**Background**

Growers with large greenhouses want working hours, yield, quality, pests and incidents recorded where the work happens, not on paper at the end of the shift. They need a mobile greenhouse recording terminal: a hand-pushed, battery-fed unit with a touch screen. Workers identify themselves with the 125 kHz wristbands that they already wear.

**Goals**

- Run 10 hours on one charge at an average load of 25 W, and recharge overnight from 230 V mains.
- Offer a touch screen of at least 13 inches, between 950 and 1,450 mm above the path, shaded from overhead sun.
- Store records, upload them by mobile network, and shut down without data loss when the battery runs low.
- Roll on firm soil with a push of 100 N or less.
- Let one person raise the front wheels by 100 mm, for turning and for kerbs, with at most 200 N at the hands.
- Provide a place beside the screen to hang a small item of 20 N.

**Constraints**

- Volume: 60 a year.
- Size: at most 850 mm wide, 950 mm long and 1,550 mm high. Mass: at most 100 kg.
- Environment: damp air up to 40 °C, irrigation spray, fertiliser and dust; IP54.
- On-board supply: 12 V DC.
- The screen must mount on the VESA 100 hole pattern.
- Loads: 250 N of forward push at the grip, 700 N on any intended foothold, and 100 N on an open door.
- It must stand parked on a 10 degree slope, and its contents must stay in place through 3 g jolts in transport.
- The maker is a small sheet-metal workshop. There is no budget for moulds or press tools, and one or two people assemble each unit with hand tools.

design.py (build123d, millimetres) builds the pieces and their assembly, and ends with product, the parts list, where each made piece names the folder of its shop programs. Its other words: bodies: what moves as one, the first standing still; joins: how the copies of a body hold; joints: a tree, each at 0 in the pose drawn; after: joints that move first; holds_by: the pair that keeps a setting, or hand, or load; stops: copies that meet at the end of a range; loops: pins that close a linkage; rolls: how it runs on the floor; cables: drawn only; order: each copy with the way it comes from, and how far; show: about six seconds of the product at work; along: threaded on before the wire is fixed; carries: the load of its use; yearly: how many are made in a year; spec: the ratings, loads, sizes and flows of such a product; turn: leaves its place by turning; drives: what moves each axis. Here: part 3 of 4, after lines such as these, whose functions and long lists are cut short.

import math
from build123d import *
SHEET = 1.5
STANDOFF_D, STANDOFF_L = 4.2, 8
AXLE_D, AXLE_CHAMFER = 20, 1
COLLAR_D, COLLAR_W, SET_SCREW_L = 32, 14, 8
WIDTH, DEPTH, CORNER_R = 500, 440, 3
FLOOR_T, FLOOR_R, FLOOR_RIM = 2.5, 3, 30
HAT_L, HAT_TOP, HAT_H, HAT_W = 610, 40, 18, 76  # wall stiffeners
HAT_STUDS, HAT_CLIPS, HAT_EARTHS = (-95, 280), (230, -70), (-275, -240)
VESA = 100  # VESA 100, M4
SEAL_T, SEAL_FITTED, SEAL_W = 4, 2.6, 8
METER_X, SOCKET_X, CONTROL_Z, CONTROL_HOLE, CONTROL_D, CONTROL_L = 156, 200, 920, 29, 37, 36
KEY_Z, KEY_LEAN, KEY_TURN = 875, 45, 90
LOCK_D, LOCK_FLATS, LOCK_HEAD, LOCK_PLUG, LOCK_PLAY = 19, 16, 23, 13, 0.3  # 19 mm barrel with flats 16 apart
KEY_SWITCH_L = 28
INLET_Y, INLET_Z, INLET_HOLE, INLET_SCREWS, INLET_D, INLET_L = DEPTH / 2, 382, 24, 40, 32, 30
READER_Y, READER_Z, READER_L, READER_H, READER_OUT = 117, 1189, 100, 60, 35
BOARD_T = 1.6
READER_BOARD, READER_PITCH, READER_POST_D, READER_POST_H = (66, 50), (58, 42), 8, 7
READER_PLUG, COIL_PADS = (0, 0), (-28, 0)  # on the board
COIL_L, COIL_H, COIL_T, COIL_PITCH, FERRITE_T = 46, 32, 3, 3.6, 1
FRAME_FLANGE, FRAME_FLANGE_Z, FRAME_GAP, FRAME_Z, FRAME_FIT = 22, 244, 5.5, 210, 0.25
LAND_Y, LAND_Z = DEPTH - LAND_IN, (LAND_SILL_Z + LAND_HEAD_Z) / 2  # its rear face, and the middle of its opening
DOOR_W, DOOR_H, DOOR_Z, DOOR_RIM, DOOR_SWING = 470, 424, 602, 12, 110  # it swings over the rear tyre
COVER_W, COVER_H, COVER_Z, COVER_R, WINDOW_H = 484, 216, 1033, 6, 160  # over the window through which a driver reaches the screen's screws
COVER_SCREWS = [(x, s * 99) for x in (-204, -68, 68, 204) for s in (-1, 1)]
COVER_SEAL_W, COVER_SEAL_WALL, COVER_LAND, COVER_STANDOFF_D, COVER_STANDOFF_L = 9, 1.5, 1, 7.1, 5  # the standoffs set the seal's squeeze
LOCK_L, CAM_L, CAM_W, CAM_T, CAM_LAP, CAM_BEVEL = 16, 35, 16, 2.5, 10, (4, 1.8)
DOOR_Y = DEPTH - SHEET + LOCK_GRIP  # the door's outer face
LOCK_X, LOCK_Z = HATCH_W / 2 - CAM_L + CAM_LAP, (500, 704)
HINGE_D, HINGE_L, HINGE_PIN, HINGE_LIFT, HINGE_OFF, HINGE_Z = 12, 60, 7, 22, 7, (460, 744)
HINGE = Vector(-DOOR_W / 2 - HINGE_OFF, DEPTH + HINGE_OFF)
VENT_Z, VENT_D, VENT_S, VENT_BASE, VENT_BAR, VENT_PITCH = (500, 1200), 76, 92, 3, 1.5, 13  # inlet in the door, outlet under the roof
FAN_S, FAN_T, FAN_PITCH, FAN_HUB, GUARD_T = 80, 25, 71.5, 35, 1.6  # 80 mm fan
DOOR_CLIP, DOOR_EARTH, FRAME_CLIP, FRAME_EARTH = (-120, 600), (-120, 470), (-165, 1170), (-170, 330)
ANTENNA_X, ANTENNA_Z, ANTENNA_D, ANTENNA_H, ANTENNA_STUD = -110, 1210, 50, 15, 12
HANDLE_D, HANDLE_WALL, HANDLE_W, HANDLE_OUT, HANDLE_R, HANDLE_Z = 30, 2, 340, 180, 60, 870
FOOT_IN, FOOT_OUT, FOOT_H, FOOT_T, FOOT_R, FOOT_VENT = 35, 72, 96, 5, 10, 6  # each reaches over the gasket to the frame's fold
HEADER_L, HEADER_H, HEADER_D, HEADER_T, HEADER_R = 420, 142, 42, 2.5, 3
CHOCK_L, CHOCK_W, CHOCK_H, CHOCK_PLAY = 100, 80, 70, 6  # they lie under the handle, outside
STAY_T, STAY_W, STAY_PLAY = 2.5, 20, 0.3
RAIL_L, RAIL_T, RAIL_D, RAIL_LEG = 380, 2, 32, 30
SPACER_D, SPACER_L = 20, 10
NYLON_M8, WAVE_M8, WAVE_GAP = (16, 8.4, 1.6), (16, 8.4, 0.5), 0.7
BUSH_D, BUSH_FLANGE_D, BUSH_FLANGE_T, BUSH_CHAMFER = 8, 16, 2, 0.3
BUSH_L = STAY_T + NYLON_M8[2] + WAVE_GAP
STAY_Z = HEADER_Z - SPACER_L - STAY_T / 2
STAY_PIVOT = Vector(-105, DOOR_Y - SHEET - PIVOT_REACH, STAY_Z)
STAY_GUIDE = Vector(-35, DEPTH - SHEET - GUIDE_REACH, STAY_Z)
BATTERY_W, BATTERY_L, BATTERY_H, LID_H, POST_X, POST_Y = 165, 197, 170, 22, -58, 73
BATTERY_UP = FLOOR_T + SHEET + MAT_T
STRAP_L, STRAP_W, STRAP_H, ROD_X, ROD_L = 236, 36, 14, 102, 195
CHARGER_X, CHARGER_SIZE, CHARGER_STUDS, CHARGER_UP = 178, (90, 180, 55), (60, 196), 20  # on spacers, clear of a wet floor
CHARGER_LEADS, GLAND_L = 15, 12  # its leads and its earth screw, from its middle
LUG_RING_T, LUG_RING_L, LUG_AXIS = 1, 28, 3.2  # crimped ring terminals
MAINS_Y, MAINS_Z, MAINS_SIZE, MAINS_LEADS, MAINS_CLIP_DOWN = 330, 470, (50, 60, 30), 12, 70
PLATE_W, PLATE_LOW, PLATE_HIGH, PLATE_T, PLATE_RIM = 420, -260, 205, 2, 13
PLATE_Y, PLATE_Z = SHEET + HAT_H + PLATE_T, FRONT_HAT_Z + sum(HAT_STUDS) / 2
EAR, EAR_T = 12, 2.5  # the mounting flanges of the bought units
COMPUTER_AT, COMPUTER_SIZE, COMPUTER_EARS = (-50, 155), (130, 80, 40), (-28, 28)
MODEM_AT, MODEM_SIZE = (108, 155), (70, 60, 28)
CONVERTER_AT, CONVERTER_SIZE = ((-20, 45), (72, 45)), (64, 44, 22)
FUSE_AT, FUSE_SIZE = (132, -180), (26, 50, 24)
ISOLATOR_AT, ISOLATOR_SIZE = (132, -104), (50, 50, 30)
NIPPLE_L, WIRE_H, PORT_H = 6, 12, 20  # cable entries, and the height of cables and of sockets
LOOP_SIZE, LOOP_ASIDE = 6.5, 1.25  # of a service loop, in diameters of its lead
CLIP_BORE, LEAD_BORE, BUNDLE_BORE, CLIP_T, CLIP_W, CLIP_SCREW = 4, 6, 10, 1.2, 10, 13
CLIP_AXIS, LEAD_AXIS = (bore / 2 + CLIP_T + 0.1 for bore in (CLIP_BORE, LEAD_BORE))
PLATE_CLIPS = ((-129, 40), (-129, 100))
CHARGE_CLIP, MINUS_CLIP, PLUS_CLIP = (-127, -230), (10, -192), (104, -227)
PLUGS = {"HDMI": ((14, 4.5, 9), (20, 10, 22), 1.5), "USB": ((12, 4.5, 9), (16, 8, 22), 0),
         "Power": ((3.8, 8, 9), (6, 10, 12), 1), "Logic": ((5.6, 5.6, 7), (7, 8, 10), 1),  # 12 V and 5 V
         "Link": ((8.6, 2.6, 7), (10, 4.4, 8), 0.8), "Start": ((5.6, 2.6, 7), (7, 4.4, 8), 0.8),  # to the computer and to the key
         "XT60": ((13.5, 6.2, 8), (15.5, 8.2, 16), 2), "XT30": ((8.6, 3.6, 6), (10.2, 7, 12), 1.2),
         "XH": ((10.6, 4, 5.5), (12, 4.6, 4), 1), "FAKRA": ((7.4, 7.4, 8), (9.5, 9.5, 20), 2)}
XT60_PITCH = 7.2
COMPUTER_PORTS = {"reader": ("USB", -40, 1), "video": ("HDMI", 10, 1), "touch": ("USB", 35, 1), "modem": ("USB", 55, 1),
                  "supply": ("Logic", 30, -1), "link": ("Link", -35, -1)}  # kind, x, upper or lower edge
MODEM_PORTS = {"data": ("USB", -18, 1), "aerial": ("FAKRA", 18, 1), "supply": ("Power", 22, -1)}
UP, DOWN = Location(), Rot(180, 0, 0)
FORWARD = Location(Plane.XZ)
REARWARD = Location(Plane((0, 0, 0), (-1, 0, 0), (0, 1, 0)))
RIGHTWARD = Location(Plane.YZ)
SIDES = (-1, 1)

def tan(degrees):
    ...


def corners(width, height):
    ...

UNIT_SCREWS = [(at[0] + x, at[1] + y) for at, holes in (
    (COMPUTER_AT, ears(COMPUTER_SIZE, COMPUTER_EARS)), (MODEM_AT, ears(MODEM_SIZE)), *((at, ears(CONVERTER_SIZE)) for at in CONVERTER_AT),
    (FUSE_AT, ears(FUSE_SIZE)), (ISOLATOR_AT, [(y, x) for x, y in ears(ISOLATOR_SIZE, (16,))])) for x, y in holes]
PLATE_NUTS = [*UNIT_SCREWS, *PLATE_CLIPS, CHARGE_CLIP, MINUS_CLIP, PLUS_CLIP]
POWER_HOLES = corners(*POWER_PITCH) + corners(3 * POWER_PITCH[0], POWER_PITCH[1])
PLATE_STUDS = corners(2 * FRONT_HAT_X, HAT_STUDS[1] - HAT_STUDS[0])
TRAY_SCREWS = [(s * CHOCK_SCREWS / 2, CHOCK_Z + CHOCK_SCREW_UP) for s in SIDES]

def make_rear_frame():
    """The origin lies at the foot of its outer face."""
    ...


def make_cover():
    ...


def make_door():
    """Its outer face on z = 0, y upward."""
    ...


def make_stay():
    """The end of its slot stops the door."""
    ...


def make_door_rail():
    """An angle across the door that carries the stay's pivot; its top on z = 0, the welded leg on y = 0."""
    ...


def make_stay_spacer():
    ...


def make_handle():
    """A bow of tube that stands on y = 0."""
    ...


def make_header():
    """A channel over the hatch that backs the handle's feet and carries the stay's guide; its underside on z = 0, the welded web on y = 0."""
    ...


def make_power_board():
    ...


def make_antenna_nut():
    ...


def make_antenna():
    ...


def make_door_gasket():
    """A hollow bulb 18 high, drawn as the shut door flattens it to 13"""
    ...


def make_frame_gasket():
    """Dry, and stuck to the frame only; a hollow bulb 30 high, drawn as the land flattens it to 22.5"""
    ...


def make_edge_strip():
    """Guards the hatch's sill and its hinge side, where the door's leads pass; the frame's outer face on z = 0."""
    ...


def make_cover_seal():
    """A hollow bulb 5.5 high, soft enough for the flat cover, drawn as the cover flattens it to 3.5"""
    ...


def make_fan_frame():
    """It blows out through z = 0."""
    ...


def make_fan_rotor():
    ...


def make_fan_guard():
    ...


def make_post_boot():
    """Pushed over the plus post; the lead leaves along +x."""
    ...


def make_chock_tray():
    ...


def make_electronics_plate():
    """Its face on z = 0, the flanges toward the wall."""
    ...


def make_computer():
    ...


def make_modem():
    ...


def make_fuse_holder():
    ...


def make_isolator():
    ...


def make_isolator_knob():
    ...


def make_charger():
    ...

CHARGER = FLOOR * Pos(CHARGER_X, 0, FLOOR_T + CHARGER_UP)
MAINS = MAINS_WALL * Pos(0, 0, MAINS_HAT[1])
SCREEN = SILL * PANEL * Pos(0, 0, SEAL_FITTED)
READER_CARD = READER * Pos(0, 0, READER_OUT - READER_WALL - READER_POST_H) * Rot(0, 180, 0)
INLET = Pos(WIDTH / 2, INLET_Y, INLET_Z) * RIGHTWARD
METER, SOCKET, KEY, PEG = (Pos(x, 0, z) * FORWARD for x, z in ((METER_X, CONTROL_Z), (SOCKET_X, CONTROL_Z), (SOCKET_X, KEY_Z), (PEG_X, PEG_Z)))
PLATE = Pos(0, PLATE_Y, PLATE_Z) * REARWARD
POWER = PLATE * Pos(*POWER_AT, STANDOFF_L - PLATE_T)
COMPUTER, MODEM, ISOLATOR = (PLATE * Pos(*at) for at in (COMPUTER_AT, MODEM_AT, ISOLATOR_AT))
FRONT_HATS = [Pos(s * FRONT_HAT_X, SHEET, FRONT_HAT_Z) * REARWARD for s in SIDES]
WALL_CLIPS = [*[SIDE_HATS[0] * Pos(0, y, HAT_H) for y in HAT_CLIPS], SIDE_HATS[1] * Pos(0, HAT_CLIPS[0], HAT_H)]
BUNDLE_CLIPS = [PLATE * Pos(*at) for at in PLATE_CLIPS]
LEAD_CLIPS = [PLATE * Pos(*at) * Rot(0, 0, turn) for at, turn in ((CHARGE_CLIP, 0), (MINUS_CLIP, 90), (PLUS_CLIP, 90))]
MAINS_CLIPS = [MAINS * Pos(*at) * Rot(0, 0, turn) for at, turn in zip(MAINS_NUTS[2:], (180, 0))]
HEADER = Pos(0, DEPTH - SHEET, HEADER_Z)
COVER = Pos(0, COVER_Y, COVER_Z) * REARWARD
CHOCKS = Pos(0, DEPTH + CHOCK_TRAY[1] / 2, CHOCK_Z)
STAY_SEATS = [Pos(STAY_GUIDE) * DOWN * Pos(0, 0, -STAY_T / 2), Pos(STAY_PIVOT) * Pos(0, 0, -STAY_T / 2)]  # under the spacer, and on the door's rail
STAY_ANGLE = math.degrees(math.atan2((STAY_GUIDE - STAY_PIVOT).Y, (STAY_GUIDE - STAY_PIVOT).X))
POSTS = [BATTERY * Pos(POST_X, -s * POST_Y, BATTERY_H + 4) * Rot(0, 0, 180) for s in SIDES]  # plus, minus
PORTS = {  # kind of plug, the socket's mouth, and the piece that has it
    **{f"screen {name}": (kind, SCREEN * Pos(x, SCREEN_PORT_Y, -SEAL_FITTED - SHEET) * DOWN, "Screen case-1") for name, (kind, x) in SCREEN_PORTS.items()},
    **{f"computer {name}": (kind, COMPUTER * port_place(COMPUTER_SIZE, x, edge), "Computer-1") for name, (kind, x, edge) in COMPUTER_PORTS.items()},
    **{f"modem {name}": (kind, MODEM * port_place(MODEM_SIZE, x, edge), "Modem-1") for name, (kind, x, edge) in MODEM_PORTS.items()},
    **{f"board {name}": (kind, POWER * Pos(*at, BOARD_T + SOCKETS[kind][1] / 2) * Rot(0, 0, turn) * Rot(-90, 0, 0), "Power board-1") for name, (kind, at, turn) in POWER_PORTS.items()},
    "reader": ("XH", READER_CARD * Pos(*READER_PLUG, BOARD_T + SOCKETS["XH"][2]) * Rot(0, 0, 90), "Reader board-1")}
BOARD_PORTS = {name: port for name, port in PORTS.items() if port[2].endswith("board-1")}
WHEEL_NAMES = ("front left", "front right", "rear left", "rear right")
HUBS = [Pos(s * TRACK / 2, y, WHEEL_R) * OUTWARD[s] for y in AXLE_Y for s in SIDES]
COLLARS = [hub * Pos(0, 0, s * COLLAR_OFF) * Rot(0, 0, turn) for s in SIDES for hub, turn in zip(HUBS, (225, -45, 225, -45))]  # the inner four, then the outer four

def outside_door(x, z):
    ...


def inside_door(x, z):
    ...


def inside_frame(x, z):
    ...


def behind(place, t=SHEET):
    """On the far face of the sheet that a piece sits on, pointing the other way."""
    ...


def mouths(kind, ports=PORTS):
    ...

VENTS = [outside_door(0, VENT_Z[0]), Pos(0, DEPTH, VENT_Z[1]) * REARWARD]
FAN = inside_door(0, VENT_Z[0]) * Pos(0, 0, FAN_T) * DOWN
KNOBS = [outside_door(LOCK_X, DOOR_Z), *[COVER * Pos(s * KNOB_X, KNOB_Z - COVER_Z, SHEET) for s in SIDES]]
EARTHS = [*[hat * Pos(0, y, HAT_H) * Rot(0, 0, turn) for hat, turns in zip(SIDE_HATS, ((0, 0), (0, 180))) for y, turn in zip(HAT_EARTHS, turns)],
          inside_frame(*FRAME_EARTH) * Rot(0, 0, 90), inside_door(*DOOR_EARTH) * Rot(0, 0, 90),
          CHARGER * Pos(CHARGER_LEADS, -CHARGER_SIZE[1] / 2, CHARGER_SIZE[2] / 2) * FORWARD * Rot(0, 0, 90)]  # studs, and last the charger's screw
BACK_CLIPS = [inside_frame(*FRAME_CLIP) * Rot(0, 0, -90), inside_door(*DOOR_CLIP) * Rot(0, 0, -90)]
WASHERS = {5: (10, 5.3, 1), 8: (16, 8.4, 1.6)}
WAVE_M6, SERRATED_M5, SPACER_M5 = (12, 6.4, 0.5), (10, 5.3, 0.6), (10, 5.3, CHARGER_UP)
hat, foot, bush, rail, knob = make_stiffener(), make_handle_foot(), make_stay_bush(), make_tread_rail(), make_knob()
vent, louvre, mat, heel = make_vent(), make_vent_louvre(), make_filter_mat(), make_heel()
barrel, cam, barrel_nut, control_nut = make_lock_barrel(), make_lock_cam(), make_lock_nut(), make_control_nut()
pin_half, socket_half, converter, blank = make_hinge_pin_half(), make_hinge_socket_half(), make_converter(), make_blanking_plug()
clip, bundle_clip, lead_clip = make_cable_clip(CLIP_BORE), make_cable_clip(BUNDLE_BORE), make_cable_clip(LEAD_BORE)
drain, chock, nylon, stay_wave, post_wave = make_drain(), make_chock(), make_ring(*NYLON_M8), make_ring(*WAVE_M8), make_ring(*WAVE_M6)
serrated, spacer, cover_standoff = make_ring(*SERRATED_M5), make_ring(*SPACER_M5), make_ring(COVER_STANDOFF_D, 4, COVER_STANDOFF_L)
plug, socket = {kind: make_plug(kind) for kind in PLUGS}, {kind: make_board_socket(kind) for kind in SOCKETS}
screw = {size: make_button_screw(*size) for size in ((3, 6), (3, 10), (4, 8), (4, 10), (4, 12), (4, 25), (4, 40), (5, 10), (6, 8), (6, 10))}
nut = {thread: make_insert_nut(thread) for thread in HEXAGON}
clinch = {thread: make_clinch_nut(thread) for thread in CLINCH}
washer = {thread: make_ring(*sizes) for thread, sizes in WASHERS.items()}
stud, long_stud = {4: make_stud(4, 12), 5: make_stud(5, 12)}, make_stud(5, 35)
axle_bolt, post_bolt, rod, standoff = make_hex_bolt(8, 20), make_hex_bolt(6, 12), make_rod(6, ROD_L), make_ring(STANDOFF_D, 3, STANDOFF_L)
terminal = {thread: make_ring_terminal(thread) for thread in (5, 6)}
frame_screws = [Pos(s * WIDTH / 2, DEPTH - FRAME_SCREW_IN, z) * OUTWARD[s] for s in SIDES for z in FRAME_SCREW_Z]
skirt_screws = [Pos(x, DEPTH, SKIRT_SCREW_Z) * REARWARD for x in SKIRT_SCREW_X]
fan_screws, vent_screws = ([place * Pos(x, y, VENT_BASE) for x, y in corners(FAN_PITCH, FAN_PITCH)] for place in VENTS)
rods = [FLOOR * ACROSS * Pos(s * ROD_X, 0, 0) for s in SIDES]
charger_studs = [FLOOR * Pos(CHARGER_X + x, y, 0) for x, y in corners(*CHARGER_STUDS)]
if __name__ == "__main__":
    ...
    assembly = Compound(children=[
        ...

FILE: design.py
        *[place * Pos(0, 0, FLOOR_T) * nut[6] for place in rods],  # Rod jam nut
        *[place * Pos(0, 0, BATTERY_UP + BATTERY_H + SHEET) * nut[6] for place in rods],  # Strap nut
        *[place * terminal[6] for place in POSTS],  # Battery terminal
        *[place * Pos(0, 0, LUG_RING_T) * post_wave for place in POSTS],  # Post washer
        *[place * Pos(0, 0, LUG_RING_T + WAVE_M6[2]) * post_bolt for place in POSTS],  # Post bolt
        POSTS[0] * make_post_boot(),  # Post boot-1
        CHARGER * make_charger(),  # Charger-1
        *[place * long_stud for place in charger_studs],  # Charger stud
        *[place * Pos(0, 0, FLOOR_T) * spacer for place in charger_studs],  # Charger spacer
        *[place * Pos(0, 0, FLOOR_T + CHARGER_UP + EAR_T) * nut[5] for place in charger_studs],  # Charger nut
        *[place * Pos(0, 0, -SHEET) * stud[5] for place in EARTHS[:-1]],  # Earth stud
        *[place * serrated for place in EARTHS],  # Earth washer
        *[place * Pos(0, 0, SERRATED_M5[2]) * terminal[5] for place in EARTHS],  # Earth terminal
        *[place * Pos(0, 0, SERRATED_M5[2] + LUG_RING_T) * nut[5] for place in EARTHS[:-1]],  # Earth nut
        EARTHS[-1] * Pos(0, 0, SERRATED_M5[2] + LUG_RING_T) * screw[5, 10],  # Earth screw-1

        PLATE * make_electronics_plate(),  # Electronics plate-1
        *[place * Pos(0, y, HAT_H - SHEET) * stud[5] for place in FRONT_HATS for y in HAT_STUDS],  # Plate stud
        *[PLATE * Pos(x, y, 0) * washer[5] for x, y in PLATE_STUDS],  # Plate washer
        *[PLATE * Pos(x, y, WASHERS[5][2]) * nut[5] for x, y in PLATE_STUDS],  # Plate nut
        *[behind(PLATE * Pos(x, y, 0), PLATE_T) * clinch[4] for x, y in PLATE_NUTS],  # Plate clinch nut
        *[PLATE * Pos(x, y, EAR_T) * screw[4, 8] for x, y in UNIT_SCREWS],  # Unit screw
        COMPUTER * make_computer(),  # Computer-1
        MODEM * make_modem(),  # Modem-1
        PLATE * Pos(*CONVERTER_AT[0]) * converter,  # Computer converter-1
        PLATE * Pos(*CONVERTER_AT[1]) * converter,  # Screen converter-1
        PLATE * Pos(*FUSE_AT) * make_fuse_holder(),  # Main fuse-1
        ISOLATOR * make_isolator(),  # Isolator-1
        ISOLATOR * Pos(0, 0, ISOLATOR_SIZE[2]) * make_isolator_knob(),  # Isolator knob-1
        POWER * make_power_board(),  # Power board-1
        *[POWER * Pos(x, y, -STANDOFF_L) * standoff for x, y in POWER_HOLES],  # Standoff
        *[POWER * Pos(x, y, BOARD_T) * screw[3, 6] for x, y in POWER_HOLES],  # Power board screw
        *[place * socket["Power"] for place in mouths("Power", BOARD_PORTS)],  # Power socket
        *[place * socket["Link"] for place in mouths("Link", BOARD_PORTS)],  # Link socket
        *[place * socket["Start"] for place in mouths("Start", BOARD_PORTS)],  # Start socket
        *[place * socket["XT60"] for place in mouths("XT60", BOARD_PORTS)],  # XT60 socket
        *[place * socket["XT30"] for place in mouths("XT30", BOARD_PORTS)],  # XT30 socket
        *[place * socket["XH"] for place in mouths("XH", BOARD_PORTS)],  # XH socket
        *[place * plug["HDMI"] for place in mouths("HDMI")],  # HDMI plug
        *[place * plug["USB"] for place in mouths("USB")],  # USB plug
        *[place * plug["Power"] for place in mouths("Power")],  # Power plug
        *[place * plug["Logic"] for place in mouths("Logic")],  # Logic plug
        *[place * plug["Link"] for place in mouths("Link")],  # Link plug
        *[place * plug["Start"] for place in mouths("Start")],  # Start plug
        *[place * plug["XT60"] for place in mouths("XT60")],  # XT60 plug
        *[place * plug["XT30"] for place in mouths("XT30")],  # XT30 plug
        *[place * plug["XH"] for place in mouths("XH")],  # XH plug
        *[place * plug["FAKRA"] for place in mouths("FAKRA")],  # FAKRA plug
        *[place * clip for place in WALL_CLIPS + BACK_CLIPS],  # Cable clip
        *[place * bundle_clip for place in BUNDLE_CLIPS],  # Bundle clip
        *[place * lead_clip for place in LEAD_CLIPS + MAINS_CLIPS],  # Lead clip
        *[place * Pos(0, 0, 2 * CLIP_T) * screw[4, 8] for place in WALL_CLIPS + BUNDLE_CLIPS + LEAD_CLIPS],  # Clip screw
        *[behind(place) * clinch[4] for place in WALL_CLIPS],  # Clip clinch nut
        *[place * Pos(0, 0, -SHEET) * stud[4] for place in BACK_CLIPS],  # Clip stud
        *[place * Pos(0, 0, 2 * CLIP_T) * nut[4] for place in BACK_CLIPS],  # Clip nut

        Pos(0, DEPTH, FRAME_Z) * make_rear_frame(),  # Rear frame-1
        inside_frame(0, LAND_Z) * make_frame_gasket(),  # Frame gasket-1
        Pos(0, DEPTH, DOOR_Z) * FORWARD * make_edge_strip(),  # Edge strip-1
        *[place * screw[6, 10] for place in frame_screws + skirt_screws],  # Frame screw
        *[behind(place, 2 * SHEET + FRAME_FIT) * clinch[6] for place in frame_screws],  # Frame clinch nut
        *[behind(place, SHEET + FLOOR_T) * clinch[6] for place in skirt_screws],  # Skirt clinch nut
        Pos(0, DEPTH + FOOT_T, HANDLE_Z) * make_handle(),  # Handle-1
        *[Pos(s * HANDLE_W / 2, DEPTH, HANDLE_Z) * REARWARD * Rot(0, 0, turn) * foot for s, turn in zip(SIDES, (0, 180))],  # Handle foot
        HEADER * make_header(),  # Header-1
        Pos(ANTENNA_X, DEPTH, ANTENNA_Z) * REARWARD * make_antenna(),  # Antenna-1
        inside_frame(ANTENNA_X, ANTENNA_Z) * make_antenna_nut(),  # Antenna nut-1
        CHOCKS * make_chock_tray(),  # Chock tray-1
        *[CHOCKS * Pos(s * (CHOCK_L + CHOCK_PLAY) / 2, 0, SHEET) * Rot(0, 0, 90 * s) * chock for s in SIDES],  # Chock

        *[inside_frame(*at) * screw[6, 8] for at in TRAY_SCREWS],  # Tray screw
        *[behind(inside_frame(*at), 2 * SHEET) * clinch[6] for at in TRAY_SCREWS],  # Tray clinch nut
        COVER * make_cover(),  # Cover-1
        Pos(0, DEPTH, COVER_Z) * REARWARD * make_cover_seal(),  # Cover seal-1
        *[COVER * Pos(x, y, -COVER_STANDOFF_L) * cover_standoff for x, y in COVER_SCREWS],  # Cover standoff
        *[COVER * Pos(x, y, SHEET) * screw[4, 10] for x, y in COVER_SCREWS],  # Cover screw

        Pos(0, DOOR_Y, DOOR_Z) * FORWARD * make_door(),  # Door-1
        inside_door(0, DOOR_Z) * make_door_gasket(),  # Door gasket-1
        *[Pos(HINGE.X, HINGE.Y, z) * pin_half for z in HINGE_Z],  # Hinge pin half
        *[Pos(HINGE.X, HINGE.Y, z) * socket_half for z in HINGE_Z],  # Hinge socket half
        *[outside_door(LOCK_X, z) * barrel for z in LOCK_Z],  # Lock barrel
        *[outside_door(LOCK_X, z) * cam for z in LOCK_Z],  # Lock cam
        *[inside_door(LOCK_X, z) * barrel_nut for z in LOCK_Z],  # Lock nut
        KNOBS[0] * knob,  # Door knob-1
        *[place * knob for place in KNOBS[1:]],  # Cover knob
        *[place * Pos(0, 0, -SHEET) * stud[5] for place in KNOBS],  # Knob stud
        *[place * vent for place in VENTS],  # Vent
        *[place * Pos(0, 0, VENT_BASE) * mat for place in VENTS],  # Filter mat
        *[place * louvre for place in VENTS],  # Vent louvre
        FAN * make_fan_frame(),  # Fan frame-1
        FAN * make_fan_rotor(),  # Fan rotor-1
        FAN * DOWN * make_fan_guard(),  # Fan guard-1
        *[place * screw[4, 12] for place in vent_screws],  # Vent screw
        *[place * screw[4, 40] for place in fan_screws],  # Fan screw
        *[behind(place, VENT_BASE + SHEET) * nut[4] for place in vent_screws],  # Vent nut
        *[behind(place, VENT_BASE + SHEET + FAN_T + GUARD_T) * nut[4] for place in fan_screws],  # Fan nut
        Pos(STAY_PIVOT) * Rot(0, 0, STAY_ANGLE) * Pos(0, 0, -STAY_T / 2) * make_stay(),  # Stay-1
        Pos(0, DOOR_Y - SHEET, STAY_Z - STAY_T / 2) * make_door_rail(),  # Door rail-1
        STAY_SEATS[0] * make_stay_spacer(),  # Stay spacer-1
        *[behind(place, t) * clinch[4] for place, t in zip(STAY_SEATS, (SPACER_L + HEADER_T, RAIL_T))],  # Stay clinch nut
        *[place * bush for place in STAY_SEATS],  # Stay bush
        *[place * Pos(0, 0, STAY_T) * nylon for place in STAY_SEATS],  # Stay washer
        *[place * Pos(0, 0, BUSH_L - WAVE_M8[2]) * stay_wave for place in STAY_SEATS],  # Stay wave washer
        STAY_SEATS[0] * Pos(0, 0, BUSH_L + BUSH_FLANGE_T) * screw[4, 25],  # Guide screw-1
        STAY_SEATS[1] * Pos(0, 0, BUSH_L + BUSH_FLANGE_T) * screw[4, 12],  # Pivot screw-1
    ])


def copies(name, *numbers):
    """copies("Pin", 3) is Pin-1 to Pin-3; copies("Pin", 2, 4) is Pin-2 to Pin-4."""
    first, last = numbers if len(numbers) > 1 else (1, *numbers)
    return [f"{name}-{k}" for k in range(first, last + 1)]


def spot(place, x=0, y=0, z=0):
    return (place * Pos(x, y, z)).position


def xyz(vector):
    return [round(v, 4) for v in vector]


def normal(place):
    return xyz(spot(place, z=1) - spot(place))


def cable(d, finish, *route, door_from=None):
    """A cable along straight runs between the given corners, each rounded; from corner door_from on it is fast to the door."""
    route = [Vector(p) for p in route]
    runs = [b - a for a, b in zip(route, route[1:])]
    body = lambda k: "cabinet" if door_from is None or k < door_from else "door"
    through = [[body(0), xyz(route[0]), xyz(runs[0].normalized())]]
    for k, (before, after) in enumerate(zip(runs, runs[1:]), 1):
        room = min(before.length * (0.9 if k == 1 else 0.48), after.length * (0.9 if k == len(runs) - 1 else 0.48))
        cut = min(max(5 * d * tan(before.get_angle(after) / 2), 2 * d), room)
        through += [[body(k), xyz(route[k] - before.normalized() * cut), xyz(before.normalized())], [body(k), xyz(route[k] + after.normalized() * cut), xyz(after.normalized())]]
    return {"d": d, "finish": finish, "through": through + [[body(len(runs)), xyz(route[-1]), xyz(runs[-1].normalized())]]}


def looped(d, finish, start, end, axis):
    """A lead between two ends that face each other, with one turn of slack about the axis, so that its plug can be pushed in and drawn."""
    middle, half = (start + end) / 2, (end - start).normalized() * (LOOP_SIZE * d / 2)
    out, aside = Vector(axis).cross(2 * half), Vector(axis) * (LOOP_ASIDE * d)
    return cable(d, finish, start, middle + half + aside, middle + half + out + aside / 3, middle - half + out - aside / 3, middle - half - aside, end)


def made(folder, material="stainless steel 304", finish="brushed stainless steel"):
    return {"folder": folder, "material": material, "finish": finish}


def bought(name, material, finish, grams, *threads):
    return {"bought": name, "material": material, "finish": finish, "grams": grams, **({"threads": list(threads)} if threads else {})}


def standard(name):
    return {"bought": name, "finish": "stainless steel"}


def thread(male, d, pitch, start, end, x=0, y=0):
    return {"male": male, "d": d, "pitch": pitch, "from": [x, y, start], "to": [x, y, end]}


def put(names, way, travel):
    return {"put": names if isinstance(names, list) else [names], "from": way, "travel": travel}


def lower(names, height, aside=0):
    """In through the open back, so far aside as to pass the gasket's land, then down onto its place."""
    return {"put": names if isinstance(names, list) else [names], "path": [[0, 0, height], *([[aside, 0, 0]] if aside else []), [0, DEPTH, 0]]}


def sideways(names, out):
    """In through the open back, then across onto a side wall."""
    return {"put": names if isinstance(names, list) else [names], "path": [[out, 0, 0], [0, DEPTH, 0]]}


def group(name, first, *steps):
    return {"group": name, "steps": [{"put": first if isinstance(first, list) else [first]}, *steps]}


def on_plate(u, v, h=WIRE_H):
    return spot(PLATE, u, v, h)


def lead(port, out, across=0):
    """The end of a plug's grip, and a corner so far out from it."""
    kind, place, _ = PORTS[port]
    return [spot(place, across, 0, PLUGS[kind][1][2] + z) for z in (0, out)]


def tail(port):
    return lead(port, 0)[0]


def outlet(name, *route):
    """From a plug on the power board's top edge straight up, and on by the given places on the plate."""
    start = tail(f"board {name}")
    return [start, (start.X, start.Y, PLATE_Z + route[0][1]), *[on_plate(*p) for p in route]]


def to_screen(name, z):
    """The service loop from under the bay up to one of the screen's plugs."""
    end, corner = lead(f"screen {name}", 45)
    return [(end.X, corner.Y, z), corner, end]


def clipped(place, y):
    return spot(place, -CLIP_SCREW, y, CLIP_AXIS)


def crimp(place, out):
    return [spot(place, LUG_RING_L + x, 0, LUG_AXIS) for x in (0, out)]


def earth(k, out):
    return crimp(EARTHS[k] * Pos(0, 0, SERRATED_M5[2]), out)


def numbered(ports, noun):
    """The copy at each port, counted by its kind."""
    kinds = [kind for kind, _, _ in ports.values()]
    return {name: f"{kinds[k]} {noun}-{kinds[:k + 1].count(kinds[k])}" for k, name in enumerate(ports)}


ABOVE, BELOW, FRONT, REAR, LEFT, RIGHT = [0, 0, 1], [0, 0, -1], [0, -1, 0], [0, 1, 0], [-1, 0, 0], [1, 0, 0]
WHEEL = "pneumatic barrow wheel 3.50-8, 380 x 90, ribbed PP rim, roller bearing, bore 20, hub 75, 150 kg"
MONITOR = "sealed touch monitor 15.6 inch, IP65 on all sides, 12 V 10 W, HDMI and USB, VESA 100"
METER_UNIT = "round panel voltmeter 12 V 0.2 W, IP65, with flying lead, 29 mm hole"
SOCKET_UNIT = "panel USB charging socket 12 V 21 W with cap, IP65, with flying lead, 29 mm hole"
KEY_UNIT, LOCK_UNIT = "key switch 19 mm, off-on, 12 V 2 A, IP65, with flying lead", "cam lock 19 x 16, bevelled cam 35, keyed alike, IP65"
INLET_UNIT = "flanged mains inlet 250 V 10 A, L N PE, with insulating boot, cord grip and cap, IP54"
HINGE_UNIT, FAN_UNIT = "weld-on bullet hinge 12 x 60, stainless, 30 kg a pair", "axial fan 80 x 80 x 25 with brushless motor, 12 V 2 W, 64 m3/h"
VENT_UNIT, ISOLATOR_UNIT = "filter vent with snap-on louvre for an 80 mm fan, IP54", "sealed battery isolator switch 12 V 100 A, ignition-protected"
ANTENNA_UNIT = "4G puck antenna, M12 stud"
PLUG_NAMES, SOCKET_NAMES = numbered(PORTS, "plug"), numbered(BOARD_PORTS, "socket")
WHEEL_PARTS = [[f"{part}-{k}" for part in ("Rim", "Tyre", "Inner tube", "Tyre valve", "Roller cage")] for k in range(1, 5)]
EARTH_PARTS = ("Earth washer", "Earth terminal", "Earth nut")
BUNDLE_U = PLATE_CLIPS[0][0] - CLIP_SCREW
CHARGE_U, MINUS_V, PLUS_V = CHARGE_CLIP[0] - CLIP_SCREW, MINUS_CLIP[1] - CLIP_SCREW, PLUS_CLIP[1] - CLIP_SCREW
CHARGER_OUT, CHARGER_IN = (spot(CHARGER, s * CHARGER_LEADS, s * (CHARGER_SIZE[1] / 2 + GLAND_L), CHARGER_SIZE[2] / 2) for s in SIDES)
MAINS_OUT, MAINS_IN = (spot(MAINS, s * MAINS_LEADS, -MAINS_SIZE[1] / 2 - NIPPLE_L, LEAD_AXIS) for s in SIDES)
COIL_Z = COIL_T / 2 - READER_POST_H
PORT_Y, WIRE_Y = PLATE_Y + PORT_H, PLATE_Y + WIRE_H
BLACK, RED, ORANGE, GREY, EARTH = "black rubber", "red plastic", "orange plastic", "grey plastic", "#9ab522 plastic"

product = {
    "name": "Mobile greenhouse recording terminal",
    "yearly": 60,
    "pieces": {
        "Shell": made("shell"), "Roof": made("roof"), "Floor pan": made("floor_pan"), "Stiffener": made("stiffener"),
        "Bay liner": made("bay_liner"), "Left cheek": made("left_cheek"), "Right cheek": made("right_cheek"),
        "Gasket land": made("gasket_land"), "Rear frame": made("rear_frame"), "Door": made("door"), "Stay": made("stay"), "Door rail": made("door_rail"), "Cover": made("cover"),
        "Stay bush": made("stay_bush", "phosphor bronze", "bronze"), "Stay spacer": made("stay_spacer", "phosphor bronze", "bronze"), "Chock tray": made("chock_tray"),
        "Handle": made("handle"), "Handle foot": made("handle_foot"), "Header": made("header"),
        "Diamond plate": made("diamond_plate"), "Peg": made("peg"),
        "Axle": made("axle", finish="stainless steel"), "Front bracket": made("front_bracket"), "Rear bracket": made("rear_bracket"), "Hub washer": made("hub_washer", finish="stainless steel"),
        "Bracket rib": made("bracket_rib"), "Tread": made("tread"), "Tread rail": made("tread_rail"), "Heel": made("heel", finish="stainless steel"), "Mains bracket": made("mains_bracket"),
        "Screen bracket": made("screen_bracket"), "Screen seal": made("screen_seal", "foam", "black foam"),
        "Reader box": made("reader_box", "ASA", "#b4b8bc plastic"), "Reader seal": made("reader_seal", "foam", "grey foam"),
        "Reader board": made("reader_board", "FR4", "green"), "Power board": made("power_board", "FR4", "green"),
        "Battery tray": made("battery_tray"), "Battery strap": made("battery_strap"), "Battery mat": made("battery_mat", "rubber EPDM", "black rubber"),
        "Electronics plate": made("electronics_plate", "aluminium 5052-H32", "aluminium"),

        "Rim": bought(WHEEL, "PP", "#d8260f plastic", 620), "Tyre": bought(WHEEL, "rubber", "black rubber", 1300),
        "Inner tube": bought(WHEEL, "butyl rubber", "black rubber", 260), "Tyre valve": bought(WHEEL, "rubber", "black rubber", 12),
        "Roller cage": bought(WHEEL, "bearing steel", "steel", 110),
        "Collar": bought("shaft collar DIN 705 A 20, stainless", "stainless steel", "stainless steel", 52,
                         {"male": False, "d": 6, "pitch": 1, "from": [COLLAR_D / 2, 0, 0], "to": [AXLE_D / 2, 0, 0]}),
        "Screen case": bought(MONITOR, "ABS", "black plastic", 2100, *[thread(False, 4, 0.7, -SEAL_FITTED - SHEET, 4, x, y) for x, y in corners(VESA, VESA)]),
        "Screen glass": bought(MONITOR, "glass", "#1c2026 plastic", 340), "Screen lamp": bought(MONITOR, "PC", "#3a4cff plastic", 0.2),
        "Glass bed": bought(MONITOR, "rubber", "black rubber", 11),
        "Voltmeter": bought(METER_UNIT, "PA6", "black plastic", 20, thread(True, 28, 1.5, 0, -CONTROL_L)),
        "Voltmeter display": bought(METER_UNIT, "PC", "#ff2a1e plastic", 0.3), "Voltmeter nut": bought(METER_UNIT, "PA6", "black plastic", 3, thread(False, 28, 1.5, 0, 6)),
        "USB socket": bought(SOCKET_UNIT, "PA6", "black plastic", 28, thread(True, 28, 1.5, 0, -CONTROL_L)),
        "Socket cap": bought(SOCKET_UNIT, "rubber", "black rubber", 6), "Socket nut": bought(SOCKET_UNIT, "PA6", "black plastic", 3, thread(False, 28, 1.5, 0, 6)),
        "Key switch": bought(KEY_UNIT, "zinc die-cast", "chrome", 28, thread(True, LOCK_D, 1, 0, -KEY_SWITCH_L)),
        "Key plug": bought(KEY_UNIT, "brass", "nickel", 18), "Key head": bought(KEY_UNIT, "PA6", "#1690d0 plastic", 5),
        "Key switch nut": bought(KEY_UNIT, "brass", "nickel", 3, thread(False, LOCK_D, 1, 0, 3)),
        "Mains inlet": bought(INLET_UNIT, "PA6", "black plastic", 24), "Inlet cap": bought(INLET_UNIT, "rubber", "black rubber", 5),
        "Battery": bought("sealed lead-acid AGM battery 12 V 45 Ah, M6 posts, with two handles and a degassing elbow", "ABS", "dark grey plastic", 13800,
                          *[thread(False, 6, 1, BATTERY_H + 4, BATTERY_H - 9, POST_X, s * POST_Y) for s in SIDES]),
        "Gas hose": bought("silicone hose 6 x 9, 180 long", "silicone", "grey rubber", 8),
        "Hose grommet": bought("push-in rubber grommet for a 14 mm hole and a 9 mm hose, 2.5 mm panel", "rubber", "black rubber", 1),
        "Charger": bought("sealed battery charger 230 V to 14.4 V 10 A, IP67, class I, temperature-compensated, with overheat cut-out", "aluminium", "blue paint", 1200,
                          {"male": False, "d": 5, "pitch": 0.8, "from": [CHARGER_LEADS, -CHARGER_SIZE[1] / 2, CHARGER_SIZE[2] / 2],
                           "to": [CHARGER_LEADS, 11 - CHARGER_SIZE[1] / 2, CHARGER_SIZE[2] / 2]}),
        "Charger spacer": bought("aluminium round spacer M5 x 20, plain, outside 10", "aluminium", "aluminium", 3),
        "Computer": bought("fanless computer 5 V 8 W with solid-state disk, clock and 12 V ignition input, high to run", "aluminium", "black paint", 560),
        "Modem": bought("4G modem 12 V 2 W", "aluminium", "dark grey paint", 140),
        "Computer converter": bought("potted DC converter 12 V to 5 V 5 A", "aluminium", "aluminium", 110),
        "Screen converter": bought("potted DC stabiliser 10-15 V to 12 V 3 A", "aluminium", "aluminium", 110),
        "Main fuse": bought("covered MIDI fuse holder with fuse 20 A 32 V", "PA6", "black plastic", 45),
        "Mains fuse": bought("insulated fuse box 250 V with T2A 5 x 20 fuse in the live core and two cord grips", "PC", "grey plastic", 50),
        "Isolator": bought(ISOLATOR_UNIT, "PA6", "black plastic", 130), "Isolator knob": bought(ISOLATOR_UNIT, "PA6", "red plastic", 15),
        "Reader coil": bought("RFID coil 125 kHz, 400 uH on its ferrite", "copper", "copper", 6),
        "Coil ferrite": bought("self-adhesive ferrite plate 50 x 36 x 1", "ferrite", "dark grey plastic", 8),
        "Antenna": bought(ANTENNA_UNIT, "ASA", "black plastic", 45, thread(True, ANTENNA_STUD, 1, 0, -14)),
        "Antenna nut": bought(ANTENNA_UNIT, "brass", "nickel", 4, thread(False, ANTENNA_STUD, 1, 0, 4)),
        "Hinge pin half": bought(HINGE_UNIT, "stainless steel 304", "stainless steel", 33), "Hinge socket half": bought(HINGE_UNIT, "stainless steel 304", "stainless steel", 20),
        "Lock barrel": bought(LOCK_UNIT, "zinc die-cast", "chrome", 18, thread(True, LOCK_D, 1, 0, -LOCK_L)),
        "Lock cam": bought(LOCK_UNIT, "zinc die-cast", "chrome", 24), "Lock nut": bought(LOCK_UNIT, "brass", "nickel", 3, thread(False, LOCK_D, 1, 0, 3)),
        "Door gasket": bought("self-adhesive hollow EPDM sponge seal 15 x 18, 1.6 m, 50 N/m at 30 %", "foam", "black foam", 92),
        "Frame gasket": bought("self-adhesive hollow EPDM sponge seal 20 x 30, 2.9 m with its ends bonded, 50 N/m at 30 %", "foam", "black foam", 315),
        "Cover seal": bought("self-adhesive hollow EPDM sponge seal 9 x 5.5, 1.2 m with its ends bonded, 100 N/m at 35 %", "foam", "black foam", 19),
        "Sound membrane": bought("self-adhesive acoustic vent 12 mm, ePTFE membrane on a PET carrier, IP67", "PET", "white plastic", 0.05),
        "Edge strip": bought("adhesive-lined edge strip for 1.5 mm sheet, 0.7 m", "PVC", "black plastic", 10),
        "Chock": bought("rubber wheel chock 100 x 80 x 70", "rubber", "black rubber", 350),
        "Drain": bought("rubber duckbill drain with slotted flange for a 12 mm hole, 2.5 mm panel", "rubber", "black rubber", 1),
        "Post boot": bought("rubber battery terminal boot", "rubber", "red rubber", 4),
        **dict.fromkeys(("Door knob", "Cover knob"), bought("mushroom knob 26 x 42, M5 bush", "PA6", "black plastic", 14, thread(False, 5, 0.8, 0, 13))),
        "Vent": bought(VENT_UNIT, "ASA", "grey plastic", 15), "Vent louvre": bought(VENT_UNIT, "ASA", "grey plastic", 30),
        "Filter mat": bought(VENT_UNIT, "open-cell foam", "dark grey foam", 1),
        "Fan frame": bought(FAN_UNIT, "PBT", "black plastic", 50), "Fan rotor": bought(FAN_UNIT, "PBT", "dark grey plastic", 28),
        "Fan guard": bought("wire finger guard 80 mm", "steel", "chrome", 14),
        "Grommet": bought("split push-in rubber grommet for a 16 mm hole and a 4 mm cable, 1.5 mm panel", "rubber", "black rubber", 1.3),
        "Blanking plug": bought("rubber blanking plug for a 14 mm hole", "rubber", "grey rubber", 0.8),
        "Cable clip": bought("nylon P-clip 4 mm, 10 wide, M4", "PA6", "black plastic", 0.6), "Bundle clip": bought("nylon P-clip 10 mm, 10 wide, M4", "PA6", "black plastic", 0.9),
        "Lead clip": bought("nylon P-clip 6 mm, 10 wide, M4", "PA6", "black plastic", 0.7),
        "Earth washer": bought("serrated lock washer DIN 6798 A M5, stainless", "stainless steel 304", "stainless steel", 0.3),
        "Battery terminal": bought("crimp ring terminal M6, 4-6 mm2", "copper, tinned", "tin", 2),
        "Earth terminal": bought("crimp ring terminal M5, 1.5-2.5 mm2", "copper, tinned", "tin", 1.5),
        "HDMI plug": bought("moulded HDMI plug", "PVC", "black plastic", 8), "USB plug": bought("moulded USB plug", "PVC", "black plastic", 5),
        "FAKRA plug": bought("keyed FAKRA coax plug, code D", "PA6", "violet plastic", 4),
        "Power plug": bought("keyed Mini-Fit Jr plug, 2-way, 9 A", "PA6", "white plastic", 2), "Power socket": bought("Mini-Fit Jr board socket 5569-02A2, 9 A", "PA6", "white plastic", 1.5),
        "Logic plug": bought("keyed Micro-Fit plug, 2 x 2-way, 5 A", "PA6", "black plastic", 1.5),
        "Link plug": bought("keyed Micro-Fit plug, 3-way, 5 A", "PA6", "black plastic", 1), "Link socket": bought("Micro-Fit board socket 43650-0300, 5 A", "PA6", "black plastic", 0.9),
        "Start plug": bought("keyed Micro-Fit plug, 2-way, 5 A", "PA6", "black plastic", 0.8), "Start socket": bought("Micro-Fit board socket 43650-0200, 5 A", "PA6", "black plastic", 0.7),
        "XT60 plug": bought("keyed XT60 plug for 6 mm2, 30 A", "PA6", "yellow plastic", 4), "XT60 socket": bought("board socket XT60PW-M, 30 A", "PA6", "yellow plastic", 4),
        "XT30 plug": bought("keyed XT30 plug for 1.5 mm2, 15 A", "PA6", "yellow plastic", 1.5), "XT30 socket": bought("board socket XT30PW-M, 15 A", "PA6", "yellow plastic", 1.2),
        "XH plug": bought("keyed JST XH plug, 4-way, 3 A", "PA6", "white plastic", 0.5), "XH socket": bought("JST XH board socket B4B-XH-A, 3 A", "PA6", "white plastic", 0.4),

        # Screws without a lock nut or spring washer go in with medium thread-locker; clinch parts are the hardened kind for stainless sheet
        **dict.fromkeys(("Reader board screw", "Power board screw"), standard("ISO7380 M3x6")), "Inlet screw": standard("ISO7380 M3x10"),
        **dict.fromkeys(("Screen screw", "Reader screw", "Unit screw", "Clip screw", "Mains screw"), standard("ISO7380 M4x8")),
        **dict.fromkeys(("Peg screw", "Cover screw"), standard("ISO7380 M4x10")), **dict.fromkeys(("Vent screw", "Pivot screw"), standard("ISO7380 M4x12")), "Guide screw": standard("ISO7380 M4x25"),
        "Fan screw": standard("ISO7380 M4x40"), "Earth screw": standard("ISO7380 M5x10"),
        "Tray screw": standard("ISO7380 M6x8"), "Frame screw": standard("ISO7380 M6x10"),
        "Axle bolt": standard("ISO4017 M8x20"), "Post bolt": standard("ISO4017 M6x12"), "Set screw": standard("ISO4026 M6x8"), "Strap rod": standard(f"ROD M6x{ROD_L}"),
        "Inlet nut": standard("ISO10511 M3"), **dict.fromkeys(("Bay stud nut", "Vent nut", "Fan nut", "Clip nut"), standard("ISO10511 M4")),
        **dict.fromkeys(("Charger nut", "Earth nut", "Plate nut"), standard("ISO7040 M5")),
        **dict.fromkeys(("Rod jam nut", "Strap nut"), standard("ISO7040 M6")), "Axle bolt nut": standard("ISO7040 M8"),
        "Plate washer": standard("ISO7089 M5"), "Axle bolt washer": standard("ISO7089 M8"),
        "Post washer": standard("DIN137 M6"), "Stay wave washer": standard("DIN137 M8"), "Stay washer": {"bought": "NYLON M8"},
        **dict.fromkeys(("Peg clinch nut", "Plate clinch nut", "Clip clinch nut", "Stay clinch nut", "Mains clinch nut"), standard("CLINCH M4")),
        **dict.fromkeys(("Rod clinch nut", "Frame clinch nut", "Skirt clinch nut", "Tray clinch nut"), standard("CLINCH M6")),
        **dict.fromkeys(("Bay stud", "Clip stud"), standard("STUD M4x12")),
        **dict.fromkeys(("Earth stud", "Plate stud", "Knob stud"), standard("STUD M5x12")), "Charger stud": standard("STUD M5x35"),
        "Standoff": standard("STANDOFF M3x8"), "Cover standoff": standard("STANDOFF M4x5"), "Board insert": {"bought": "INSERT M3x4"}, "Box insert": {"bought": "INSERT M4x6"},
    },
    "bodies": {
        "cabinet": ["Shell-1"],
        **{f"{name} wheel": parts for name, parts in zip(WHEEL_NAMES, WHEEL_PARTS)},
        "door": ["Door-1", "Door gasket-1", "Door knob-1", "Knob stud-1", "Vent-1", "Filter mat-1", "Vent louvre-1", "Fan frame-1", "Fan guard-1", "Clip stud-2", "Clip nut-2", "Cable clip-5",
                 "Earth stud-6", "Earth washer-6", "Earth terminal-6", "Earth nut-6", "Door rail-1", "Stay clinch nut-2", "Stay bush-2", "Stay washer-2", "Stay wave washer-2", "Pivot screw-1",
                 *[name for piece in ("Hinge socket half", "Lock barrel", "Lock nut") for name in copies(piece, 2)], *copies("Fan screw", 4), *copies("Fan nut", 4)],
        "stay": ["Stay-1"], "lower cam": ["Lock cam-1"], "upper cam": ["Lock cam-2"], "fan rotor": ["Fan rotor-1"],
        "key": ["Key plug-1", "Key head-1"], "isolator knob": ["Isolator knob-1"],
    },
    "joins": [
        # Seams are TIG stitches with sealant between them and in the corner reliefs; laps are spot welds
        *[[name, "Shell-1", "weld"] for name in ("Floor pan-1", "Roof-1", "Bay liner-1", "Left cheek-1", "Right cheek-1", "Mains bracket-1", *copies("Stiffener", 4))],
        *[[name, host, "weld"] for name in ("Left cheek-1", "Right cheek-1") for host in ("Bay liner-1", "Roof-1")], ["Bay liner-1", "Roof-1", "weld"],
        ["Battery tray-1", "Floor pan-1", "weld"], ["Peg-1", "Diamond plate-1", "weld"], ["Header-1", "Rear frame-1", "weld"], ["Door rail-1", "Door-1", "weld"],
        *[["Gasket land-1", host, "weld"] for host in ("Shell-1", "Floor pan-1", "Roof-1")],  # on its front side, so that the frame's lips reach it
        *[[name, "Chock tray-1", "rests"] for name in copies("Chock", 2)],
        *[[f"{end} bracket-{k}", f"Axle-{n}", "weld"] for n, end in enumerate(("Front", "Rear"), 1) for k in (1, 2)],
        *[[f"Bracket rib-{k}", host, "weld"] for k in (1, 2) for host in (f"Front bracket-{k}", "Axle-1")],
        *[[name, host, "weld"] for name in copies("Tread rail", 2) for host in ("Tread-1", *copies("Axle", 2))], *[[f"Heel-{k}", f"Tread rail-{k}", "weld"] for k in (1, 2)],
        *[[name, host, "weld"] for piece, host in (("Handle foot", "Handle-1"), ("Handle foot", "Rear frame-1"), ("Hinge pin half", "Rear frame-1"), ("Hinge socket half", "Door-1")) for name in copies(piece, 2)],
        *[[name, "Shell-1", "glue"] for name in ("Diamond plate-1", "Voltmeter-1", "USB socket-1", "Key switch-1", "Mains inlet-1")],
        *[[name, "Rear frame-1", "glue"] for name in ("Antenna-1", "Chock tray-1")],
        *[[name, "Floor pan-1", "glue"] for name in copies("Front bracket", 2) + copies("Rear bracket", 2)],
        *[[name, host, "press"] for names, host in (
            (copies("Peg clinch nut", 2), "Left cheek-1"), (copies("Bay stud", 4), "Bay liner-1"),
            (copies("Rod clinch nut", 2) + copies("Skirt clinch nut", 4) + copies("Charger stud", 4), "Floor pan-1"),
            (copies("Plate stud", 2), "Stiffener-1"), (copies("Plate stud", 3, 4), "Stiffener-2"),
            (copies("Clip clinch nut", 2) + copies("Earth stud", 2), "Stiffener-3"), (["Clip clinch nut-3", *copies("Earth stud", 3, 4)], "Stiffener-4"),
            (copies("Plate clinch nut", len(PLATE_NUTS)) + copies("Standoff", len(POWER_HOLES)), "Electronics plate-1"),
            (copies("Frame clinch nut", 6) + copies("Cover standoff", 8) + ["Earth stud-5", "Clip stud-1"], "Rear frame-1"), (["Stay clinch nut-1"], "Header-1"),
            (["Knob stud-1", "Clip stud-2", "Earth stud-6"], "Door-1"), (copies("Knob stud", 2, 3), "Cover-1"), (copies("Tray clinch nut", 2), "Chock tray-1"),
            (["Stay clinch nut-2"], "Door rail-1"), (copies("Mains clinch nut", 4), "Mains bracket-1"), (copies("Board insert", 4) + copies("Box insert", 2), "Reader box-1")) for name in names],
        ["Socket cap-1", "USB socket-1", "press"], ["Post boot-1", "Battery-1", "press"], ["Gas hose-1", "Battery-1", "press"],
        *[[PLUG_NAMES[name], SOCKET_NAMES.get(name, host), "press"] for name, (_, _, host) in PORTS.items()],
        *[[SOCKET_NAMES[name], host, "solder"] for name, (_, _, host) in BOARD_PORTS.items()],
        ["Door gasket-1", "Door-1", "glue"], ["Screen seal-1", "Bay liner-1", "glue"], ["Reader coil-1", "Reader box-1", "glue"],
        ["Glass bed-1", "Screen case-1", "glue"], ["Screen glass-1", "Glass bed-1", "glue"],
        ["Battery mat-1", "Battery tray-1", "glue"], ["Voltmeter display-1", "Voltmeter-1", "glue"],
        *[[name, "Rear frame-1", "glue"] for name in ("Frame gasket-1", "Cover seal-1", "Edge strip-1")], ["Coil ferrite-1", "Reader coil-1", "glue"], ["Sound membrane-1", "Reader box-1", "glue"],
        ["Grommet-1", "Shell-1", "snap"], *[[name, "Floor pan-1", "snap"] for name in (*copies("Drain", 4), "Hose grommet-1")],
        *[[name, "Right cheek-1", "snap"] for name in copies("Blanking plug", 2)], *[[f"Vent louvre-{k}", f"Vent-{k}", "snap"] for k in (1, 2)],
    ],
    "joints": [
        *[{"name": f"{name} wheel", "type": "hinge", "on": "cabinet", "moves": f"{name} wheel", "at": xyz(spot(hub)), "axis": RIGHT} for name, hub in zip(WHEEL_NAMES, HUBS)],
        {"name": "door", "type": "hinge", "on": "cabinet", "moves": "door", "at": [HINGE.X, HINGE.Y, DOOR_Z], "axis": ABOVE, "range": [0, DOOR_SWING],
         "after": {"lower lock": 90, "upper lock": 90}},
        {"name": "stay", "type": "hinge", "on": "door", "moves": "stay", "at": xyz(STAY_PIVOT), "axis": ABOVE},
        *[{"name": f"{name} lock", "type": "hinge", "on": "door", "moves": f"{name} cam", "at": [LOCK_X, DOOR_Y, z], "axis": REAR, "range": [0, 90],
           "holds_by": [f"Lock cam-{k}", f"Lock barrel-{k}"]} for k, (name, z) in enumerate(zip(("lower", "upper"), LOCK_Z), 1)],
        {"name": "key", "type": "hinge", "on": "cabinet", "moves": "key", "at": xyz(spot(KEY)), "axis": FRONT, "range": [0, KEY_TURN], "holds_by": ["Key plug-1", "Key switch-1"]},
        {"name": "isolator", "type": "hinge", "on": "cabinet", "moves": "isolator knob", "at": xyz(spot(ISOLATOR, z=ISOLATOR_SIZE[2])), "axis": REAR, "range": [0, 90],
         "holds_by": ["Isolator knob-1", "Isolator-1"]},
        {"name": "fan", "type": "hinge", "on": "door", "moves": "fan rotor", "at": xyz(spot(FAN, z=FAN_T / 2)), "axis": FRONT},
    ],
    # Wave washers brake the stay, so that the door stays where it is left
    "loops": [{"between": ["stay", "cabinet"], "type": "slot", "at": xyz(STAY_GUIDE), "axis": ABOVE, "along": xyz((STAY_GUIDE - STAY_PIVOT).normalized())}],
    "stops": [{"joint": "door", "at": DOOR_SWING, "between": ["Stay-1", "Stay bush-1"]}, {"joint": "door", "at": 0, "between": ["Door gasket-1", "Rear frame-1"]}],
    # The wheels run free: the terminal is pushed by hand, turned on its rear wheels by the tread, and parked with the chocks under the handle. The fan has the only motor
    "drives": [{"joint": "fan", "by": ["Fan frame-1", "Fan rotor-1"], "rated": 0.002, "peak": 0.003, "speed": 18000}],
    "rolls": {"along": FRONT, "wheels": [[f"{name} wheel", f"Tyre-{k}"] for k, name in enumerate(WHEEL_NAMES, 1)]},
    # Mains, 230 V 0.8 A: inlet, T2A fuse, charger. Earth goes to a stud on the right wall's stiffener, and from studs of their own to the charger, the rear frame and the door.
    # Battery rail, 12 V 20 A: plus post, main fuse, isolator, power board; the charger feeds it 10 A through a fuse on the board.
    # Switched rail, 12 V 10 A: the board's soft-start transistor, turned on by the key above 11.8 V; the link then holds the computer's ignition input at 11 V.
    #   With the key off or the battery under 11 V the link falls to 0 V, the computer shuts down, and the board cuts the rail 45 s later, whatever the computer does.
    #   Fused from it: USB socket and voltmeter 2 A, screen stabiliser 1 A, computer converter 1 A, modem and fan 0.4 A.
    # Screen rail, 12 V 3 A: stabiliser to the screen; video and touch come from the computer by HDMI and USB.
    # Logic rail, 5 V 5 A, in orange: converter to the computer, which feeds the reader 0.2 A and reads it through a USB serial lead.
    # Nothing is driven along, so there is no stop circuit: the key ends the switched rail and the isolator parts the battery.
    # A lead of two or more cores, with its return, is drawn as one cable
    "cables": [
        cable(6, BLACK, spot(INLET, 0, -4, -INLET_L), spot(INLET, 0, -4, -2 * INLET_L), (190, 265, 345), (MAINS_IN.X, MAINS_IN.Y, 340), MAINS_IN),
        cable(6, BLACK, MAINS_OUT, (MAINS_OUT.X, MAINS_OUT.Y, 320), CHARGER_IN + (0, 50, 0), CHARGER_IN),
        cable(3, EARTH, spot(INLET, 0, 6, -INLET_L), spot(INLET, 0, 6, -INLET_L - 20), (200, 262, 430), *earth(3, 22)[::-1]),
        cable(3, EARTH, *earth(2, 40), *earth(6, 110)[::-1]),
        cable(3, EARTH, *earth(0, 80), (FRAME_EARTH[0], 400, 410), *earth(4, 25)[::-1]),
        cable(3, EARTH, *earth(1, 40), (-130, 330, 420), (-105, 400, 560), *earth(5, 62)[::-1], door_from=4),
        cable(6, BLACK, CHARGER_OUT, CHARGER_OUT + (0, -45, 0), on_plate(CHARGE_U, -315, LEAD_AXIS), on_plate(CHARGE_U, -180, LEAD_AXIS), *lead("board charger", 38)[::-1]),
        cable(6, RED, crimp(POSTS[0], 0)[0], on_plate(POST_Y, PLUS_V, LEAD_AXIS), on_plate(FUSE_AT[0], PLUS_V, LEAD_AXIS), on_plate(FUSE_AT[0], FUSE_AT[1] - FUSE_SIZE[1] / 2 - NIPPLE_L)),
        cable(6, RED, on_plate(FUSE_AT[0], FUSE_AT[1] + FUSE_SIZE[1] / 2 + NIPPLE_L), on_plate(ISOLATOR_AT[0], ISOLATOR_AT[1] - ISOLATOR_SIZE[1] / 2 - NIPPLE_L)),
        looped(6, RED, on_plate(ISOLATOR_AT[0] - ISOLATOR_SIZE[0] / 2 - NIPPLE_L, ISOLATOR_AT[1]), lead("board battery", 0, XT60_PITCH / 2)[0], REAR),
        cable(6, BLACK, *crimp(POSTS[1], 40), on_plate(-POST_Y, MINUS_V, LEAD_AXIS), on_plate(90, MINUS_V, LEAD_AXIS), on_plate(90, -110, 65), *lead("board battery", 24, -XT60_PITCH / 2)[::-1]),
        cable(4, BLACK, *outlet("key", (BUNDLE_U - 2.3, -10, 5), (BUNDLE_U - 2.3, 150, 5), (BUNDLE_U - 2.3, 195, 50)), (SOCKET_X, 72, KEY_Z), spot(KEY, z=-KEY_SWITCH_L - NIPPLE_L)),
        cable(4, BLACK, *outlet("socket", (BUNDLE_U, -2, 9), (BUNDLE_U, 140, 9), (BUNDLE_U, 185, 62)), (SOCKET_X, 84, CONTROL_Z), spot(SOCKET, z=-CONTROL_L - NIPPLE_L)),
        cable(4, BLACK, *outlet("meter", (BUNDLE_U + 2.3, 6, 5), (BUNDLE_U + 2.3, 150, 5), (BUNDLE_U + 4, 205, 50)), (METER_X, 72, CONTROL_Z), spot(METER, z=-CONTROL_L - NIPPLE_L)),
        cable(3, GREY, *outlet("link", (COMPUTER_AT[0] + COMPUTER_PORTS["link"][1], 15, PORT_H)), tail("computer link")),
        looped(4, RED, tail("board computer"), on_plate(CONVERTER_AT[0][0], CONVERTER_AT[0][1] - CONVERTER_SIZE[1] / 2 - NIPPLE_L), LEFT),
        looped(4, ORANGE, on_plate(CONVERTER_AT[0][0], CONVERTER_AT[0][1] + CONVERTER_SIZE[1] / 2 + NIPPLE_L), tail("computer supply"), LEFT),
        cable(4, RED, *outlet("screen", (CONVERTER_AT[1][0], 2), (CONVERTER_AT[1][0], CONVERTER_AT[1][1] - CONVERTER_SIZE[1] / 2 - NIPPLE_L))),

        cable(4, RED, *outlet("modem", (MODEM_AT[0] + MODEM_PORTS["supply"][1], -6)), *lead("modem supply", 50)[::-1]),
        cable(4, BLACK, *outlet("fan", (205, -14)), clipped(WALL_CLIPS[1], -42), clipped(WALL_CLIPS[1], 45), (-150, 320, 710), (-150, 375, 500), (-160, DOOR_Y - 20, 613),
              clipped(BACK_CLIPS[1], -18), clipped(BACK_CLIPS[1], -DOOR_CLIP[0]), spot(inside_door(0, VENT_Z[0]), 0, FAN_S / 2, CLIP_AXIS), door_from=7),
        cable(4, RED, on_plate(CONVERTER_AT[1][0], CONVERTER_AT[1][1] + CONVERTER_SIZE[1] / 2 + NIPPLE_L), on_plate(CONVERTER_AT[1][0], 92), on_plate(43, 92), (-43, WIRE_Y, 945),
              *to_screen("supply", 945)),
        cable(6, BLACK, *lead("computer video", 80), *to_screen("video", lead("computer video", 80)[1].Z)),
        cable(4, BLACK, *lead("computer touch", 90), *to_screen("touch", lead("computer touch", 90)[1].Z)),
        cable(4, BLACK, *lead("computer modem", 25), (tail("modem data").X, PORT_Y, lead("computer modem", 25)[1].Z), tail("modem data")),
        cable(4, GREY, *lead("computer reader", 60), clipped(WALL_CLIPS[2], -60), clipped(WALL_CLIPS[2], 50), (222, READER_Y, 1110), (222, READER_Y, READER_Z), tail("reader")),
        *[cable(0.6, "copper", *[spot(READER_CARD, x, COIL_PADS[1] + s * COIL_PITCH / 2, z) for x, z in ((COIL_PADS[0], 0), (COIL_PADS[0], COIL_Z), (-COIL_L / 2, COIL_Z))]) for s in SIDES],
        cable(4, BLACK, *lead("modem aerial", 65), clipped(WALL_CLIPS[0], -57), clipped(WALL_CLIPS[0], 50), (FRAME_CLIP[0] - 33, 370, FRAME_CLIP[1] + CLIP_SCREW), clipped(BACK_CLIPS[0], -33), clipped(BACK_CLIPS[0], 35),
              (ANTENNA_X - 34, 380, ANTENNA_Z - 34), (ANTENNA_X, 380, ANTENNA_Z), (ANTENNA_X, DEPTH - 14, ANTENNA_Z)),
    ],
    "order": [
        # Clinch parts go into the sheet before it is welded; notches, tabs and etched crosses place what is welded on
        group("floor", "Floor pan-1", put(copies("Rod clinch nut", 2) + copies("Charger stud", 4), BELOW, 45), put(copies("Skirt clinch nut", 4), FRONT, 10), put("Battery tray-1", ABOVE, 45)),
        group("left front stiffener", "Stiffener-1", put(copies("Plate stud", 2), FRONT, 30)),
        group("right front stiffener", "Stiffener-2", put(copies("Plate stud", 3, 4), FRONT, 30)),
        group("left stiffener", "Stiffener-3", put(copies("Clip clinch nut", 2) + copies("Earth stud", 2), LEFT, 30)),
        group("right stiffener", "Stiffener-4", put(["Clip clinch nut-3", *copies("Earth stud", 3, 4)], RIGHT, 30)),
        group("mains bracket", "Mains bracket-1", put(copies("Mains clinch nut", 4), RIGHT, 20)),
        group("left cheek", "Left cheek-1", put(copies("Peg clinch nut", 2), REAR, 10)),
        group("bay", "Bay liner-1", put(copies("Bay stud", 4), normal(SCREEN), 20), put("@left cheek", LEFT, 10), put("Right cheek-1", RIGHT, 10)),
        {"put": ["Shell-1"]},
        put("@mains bracket", LEFT, 20), put("@left stiffener", RIGHT, 60), put("@right stiffener", LEFT, 60), put("@floor", BELOW, 60),
        lower("@left front stiffener", 40), lower("@right front stiffener", 40), put("@bay", ABOVE, 360), lower("Gasket land-1", 35), put("Roof-1", ABOVE, 60),
        # Running gear
        group("front axle", "Axle-1", put(copies("Front bracket", 2), ABOVE, 20), put(copies("Bracket rib", 2), BELOW, 30)), group("rear axle", "Axle-2", put(copies("Rear bracket", 2), ABOVE, 20)),
        group("running gear", "Tread-1", put("Tread rail-1", LEFT, 10), put("Tread rail-2", RIGHT, 10), put(copies("Heel", 2), BELOW, 20),
              put("@front axle", FRONT, 120), put("@rear axle", ABOVE, 30)),
        put("@running gear", BELOW, 40), put(copies("Axle bolt", 8), BELOW, 30),
        *[lower(copies(piece, *numbers), 70, aside) for piece in ("Axle bolt washer", "Axle bolt nut") for numbers, aside in (((1, 4), 50), ((5, 8), -50))],
        # Fittings
        lower([*copies("Drain", 4), "Hose grommet-1"], 70),
        put(["Voltmeter-1", "Voltmeter display-1"], FRONT, 60), put(["USB socket-1", "Socket cap-1"], FRONT, 60), put(["Key switch-1", "Key plug-1", "Key head-1"], FRONT, 60),
        put(["Voltmeter nut-1", "Socket nut-1", "Key switch nut-1"], REAR, 60),
        put(["Mains inlet-1", "Inlet cap-1"], RIGHT, 50), put(copies("Inlet screw", 2), RIGHT, 20), put(copies("Inlet nut", 2), LEFT, 40),
        group("peg", "Diamond plate-1", put("Peg-1", FRONT, 20)), put("@peg", FRONT, 30), put(copies("Peg screw", 2), FRONT, 20),
        *[step for k, hub in enumerate(HUBS) for step in (
            put(f"Collar-{k + 1}", normal(hub), 130), put(f"Set screw-{k + 1}", normal(COLLARS[k] * RIGHTWARD), 15), put(f"Hub washer-{k + 1}", normal(hub), 120),
            put(WHEEL_PARTS[k], normal(hub), 130), put(f"Hub washer-{k + 5}", normal(hub), 40), put(f"Collar-{k + 5}", normal(hub), 40),
            put(f"Set screw-{k + 5}", normal(COLLARS[k + 4] * RIGHTWARD), 15))],
        # Reader and screen
        group("reader card", "Reader board-1", put(SOCKET_NAMES["reader"], LEFT, 10)),
        group("reader", "Reader box-1", put(copies("Board insert", 4) + copies("Box insert", 2), LEFT, 40), put("Reader coil-1", LEFT, 40), put("Coil ferrite-1", LEFT, 40),
              put("@reader card", LEFT, 40), put([*copies("Reader board screw", 4), PLUG_NAMES["reader"], "Sound membrane-1"], LEFT, 40)),
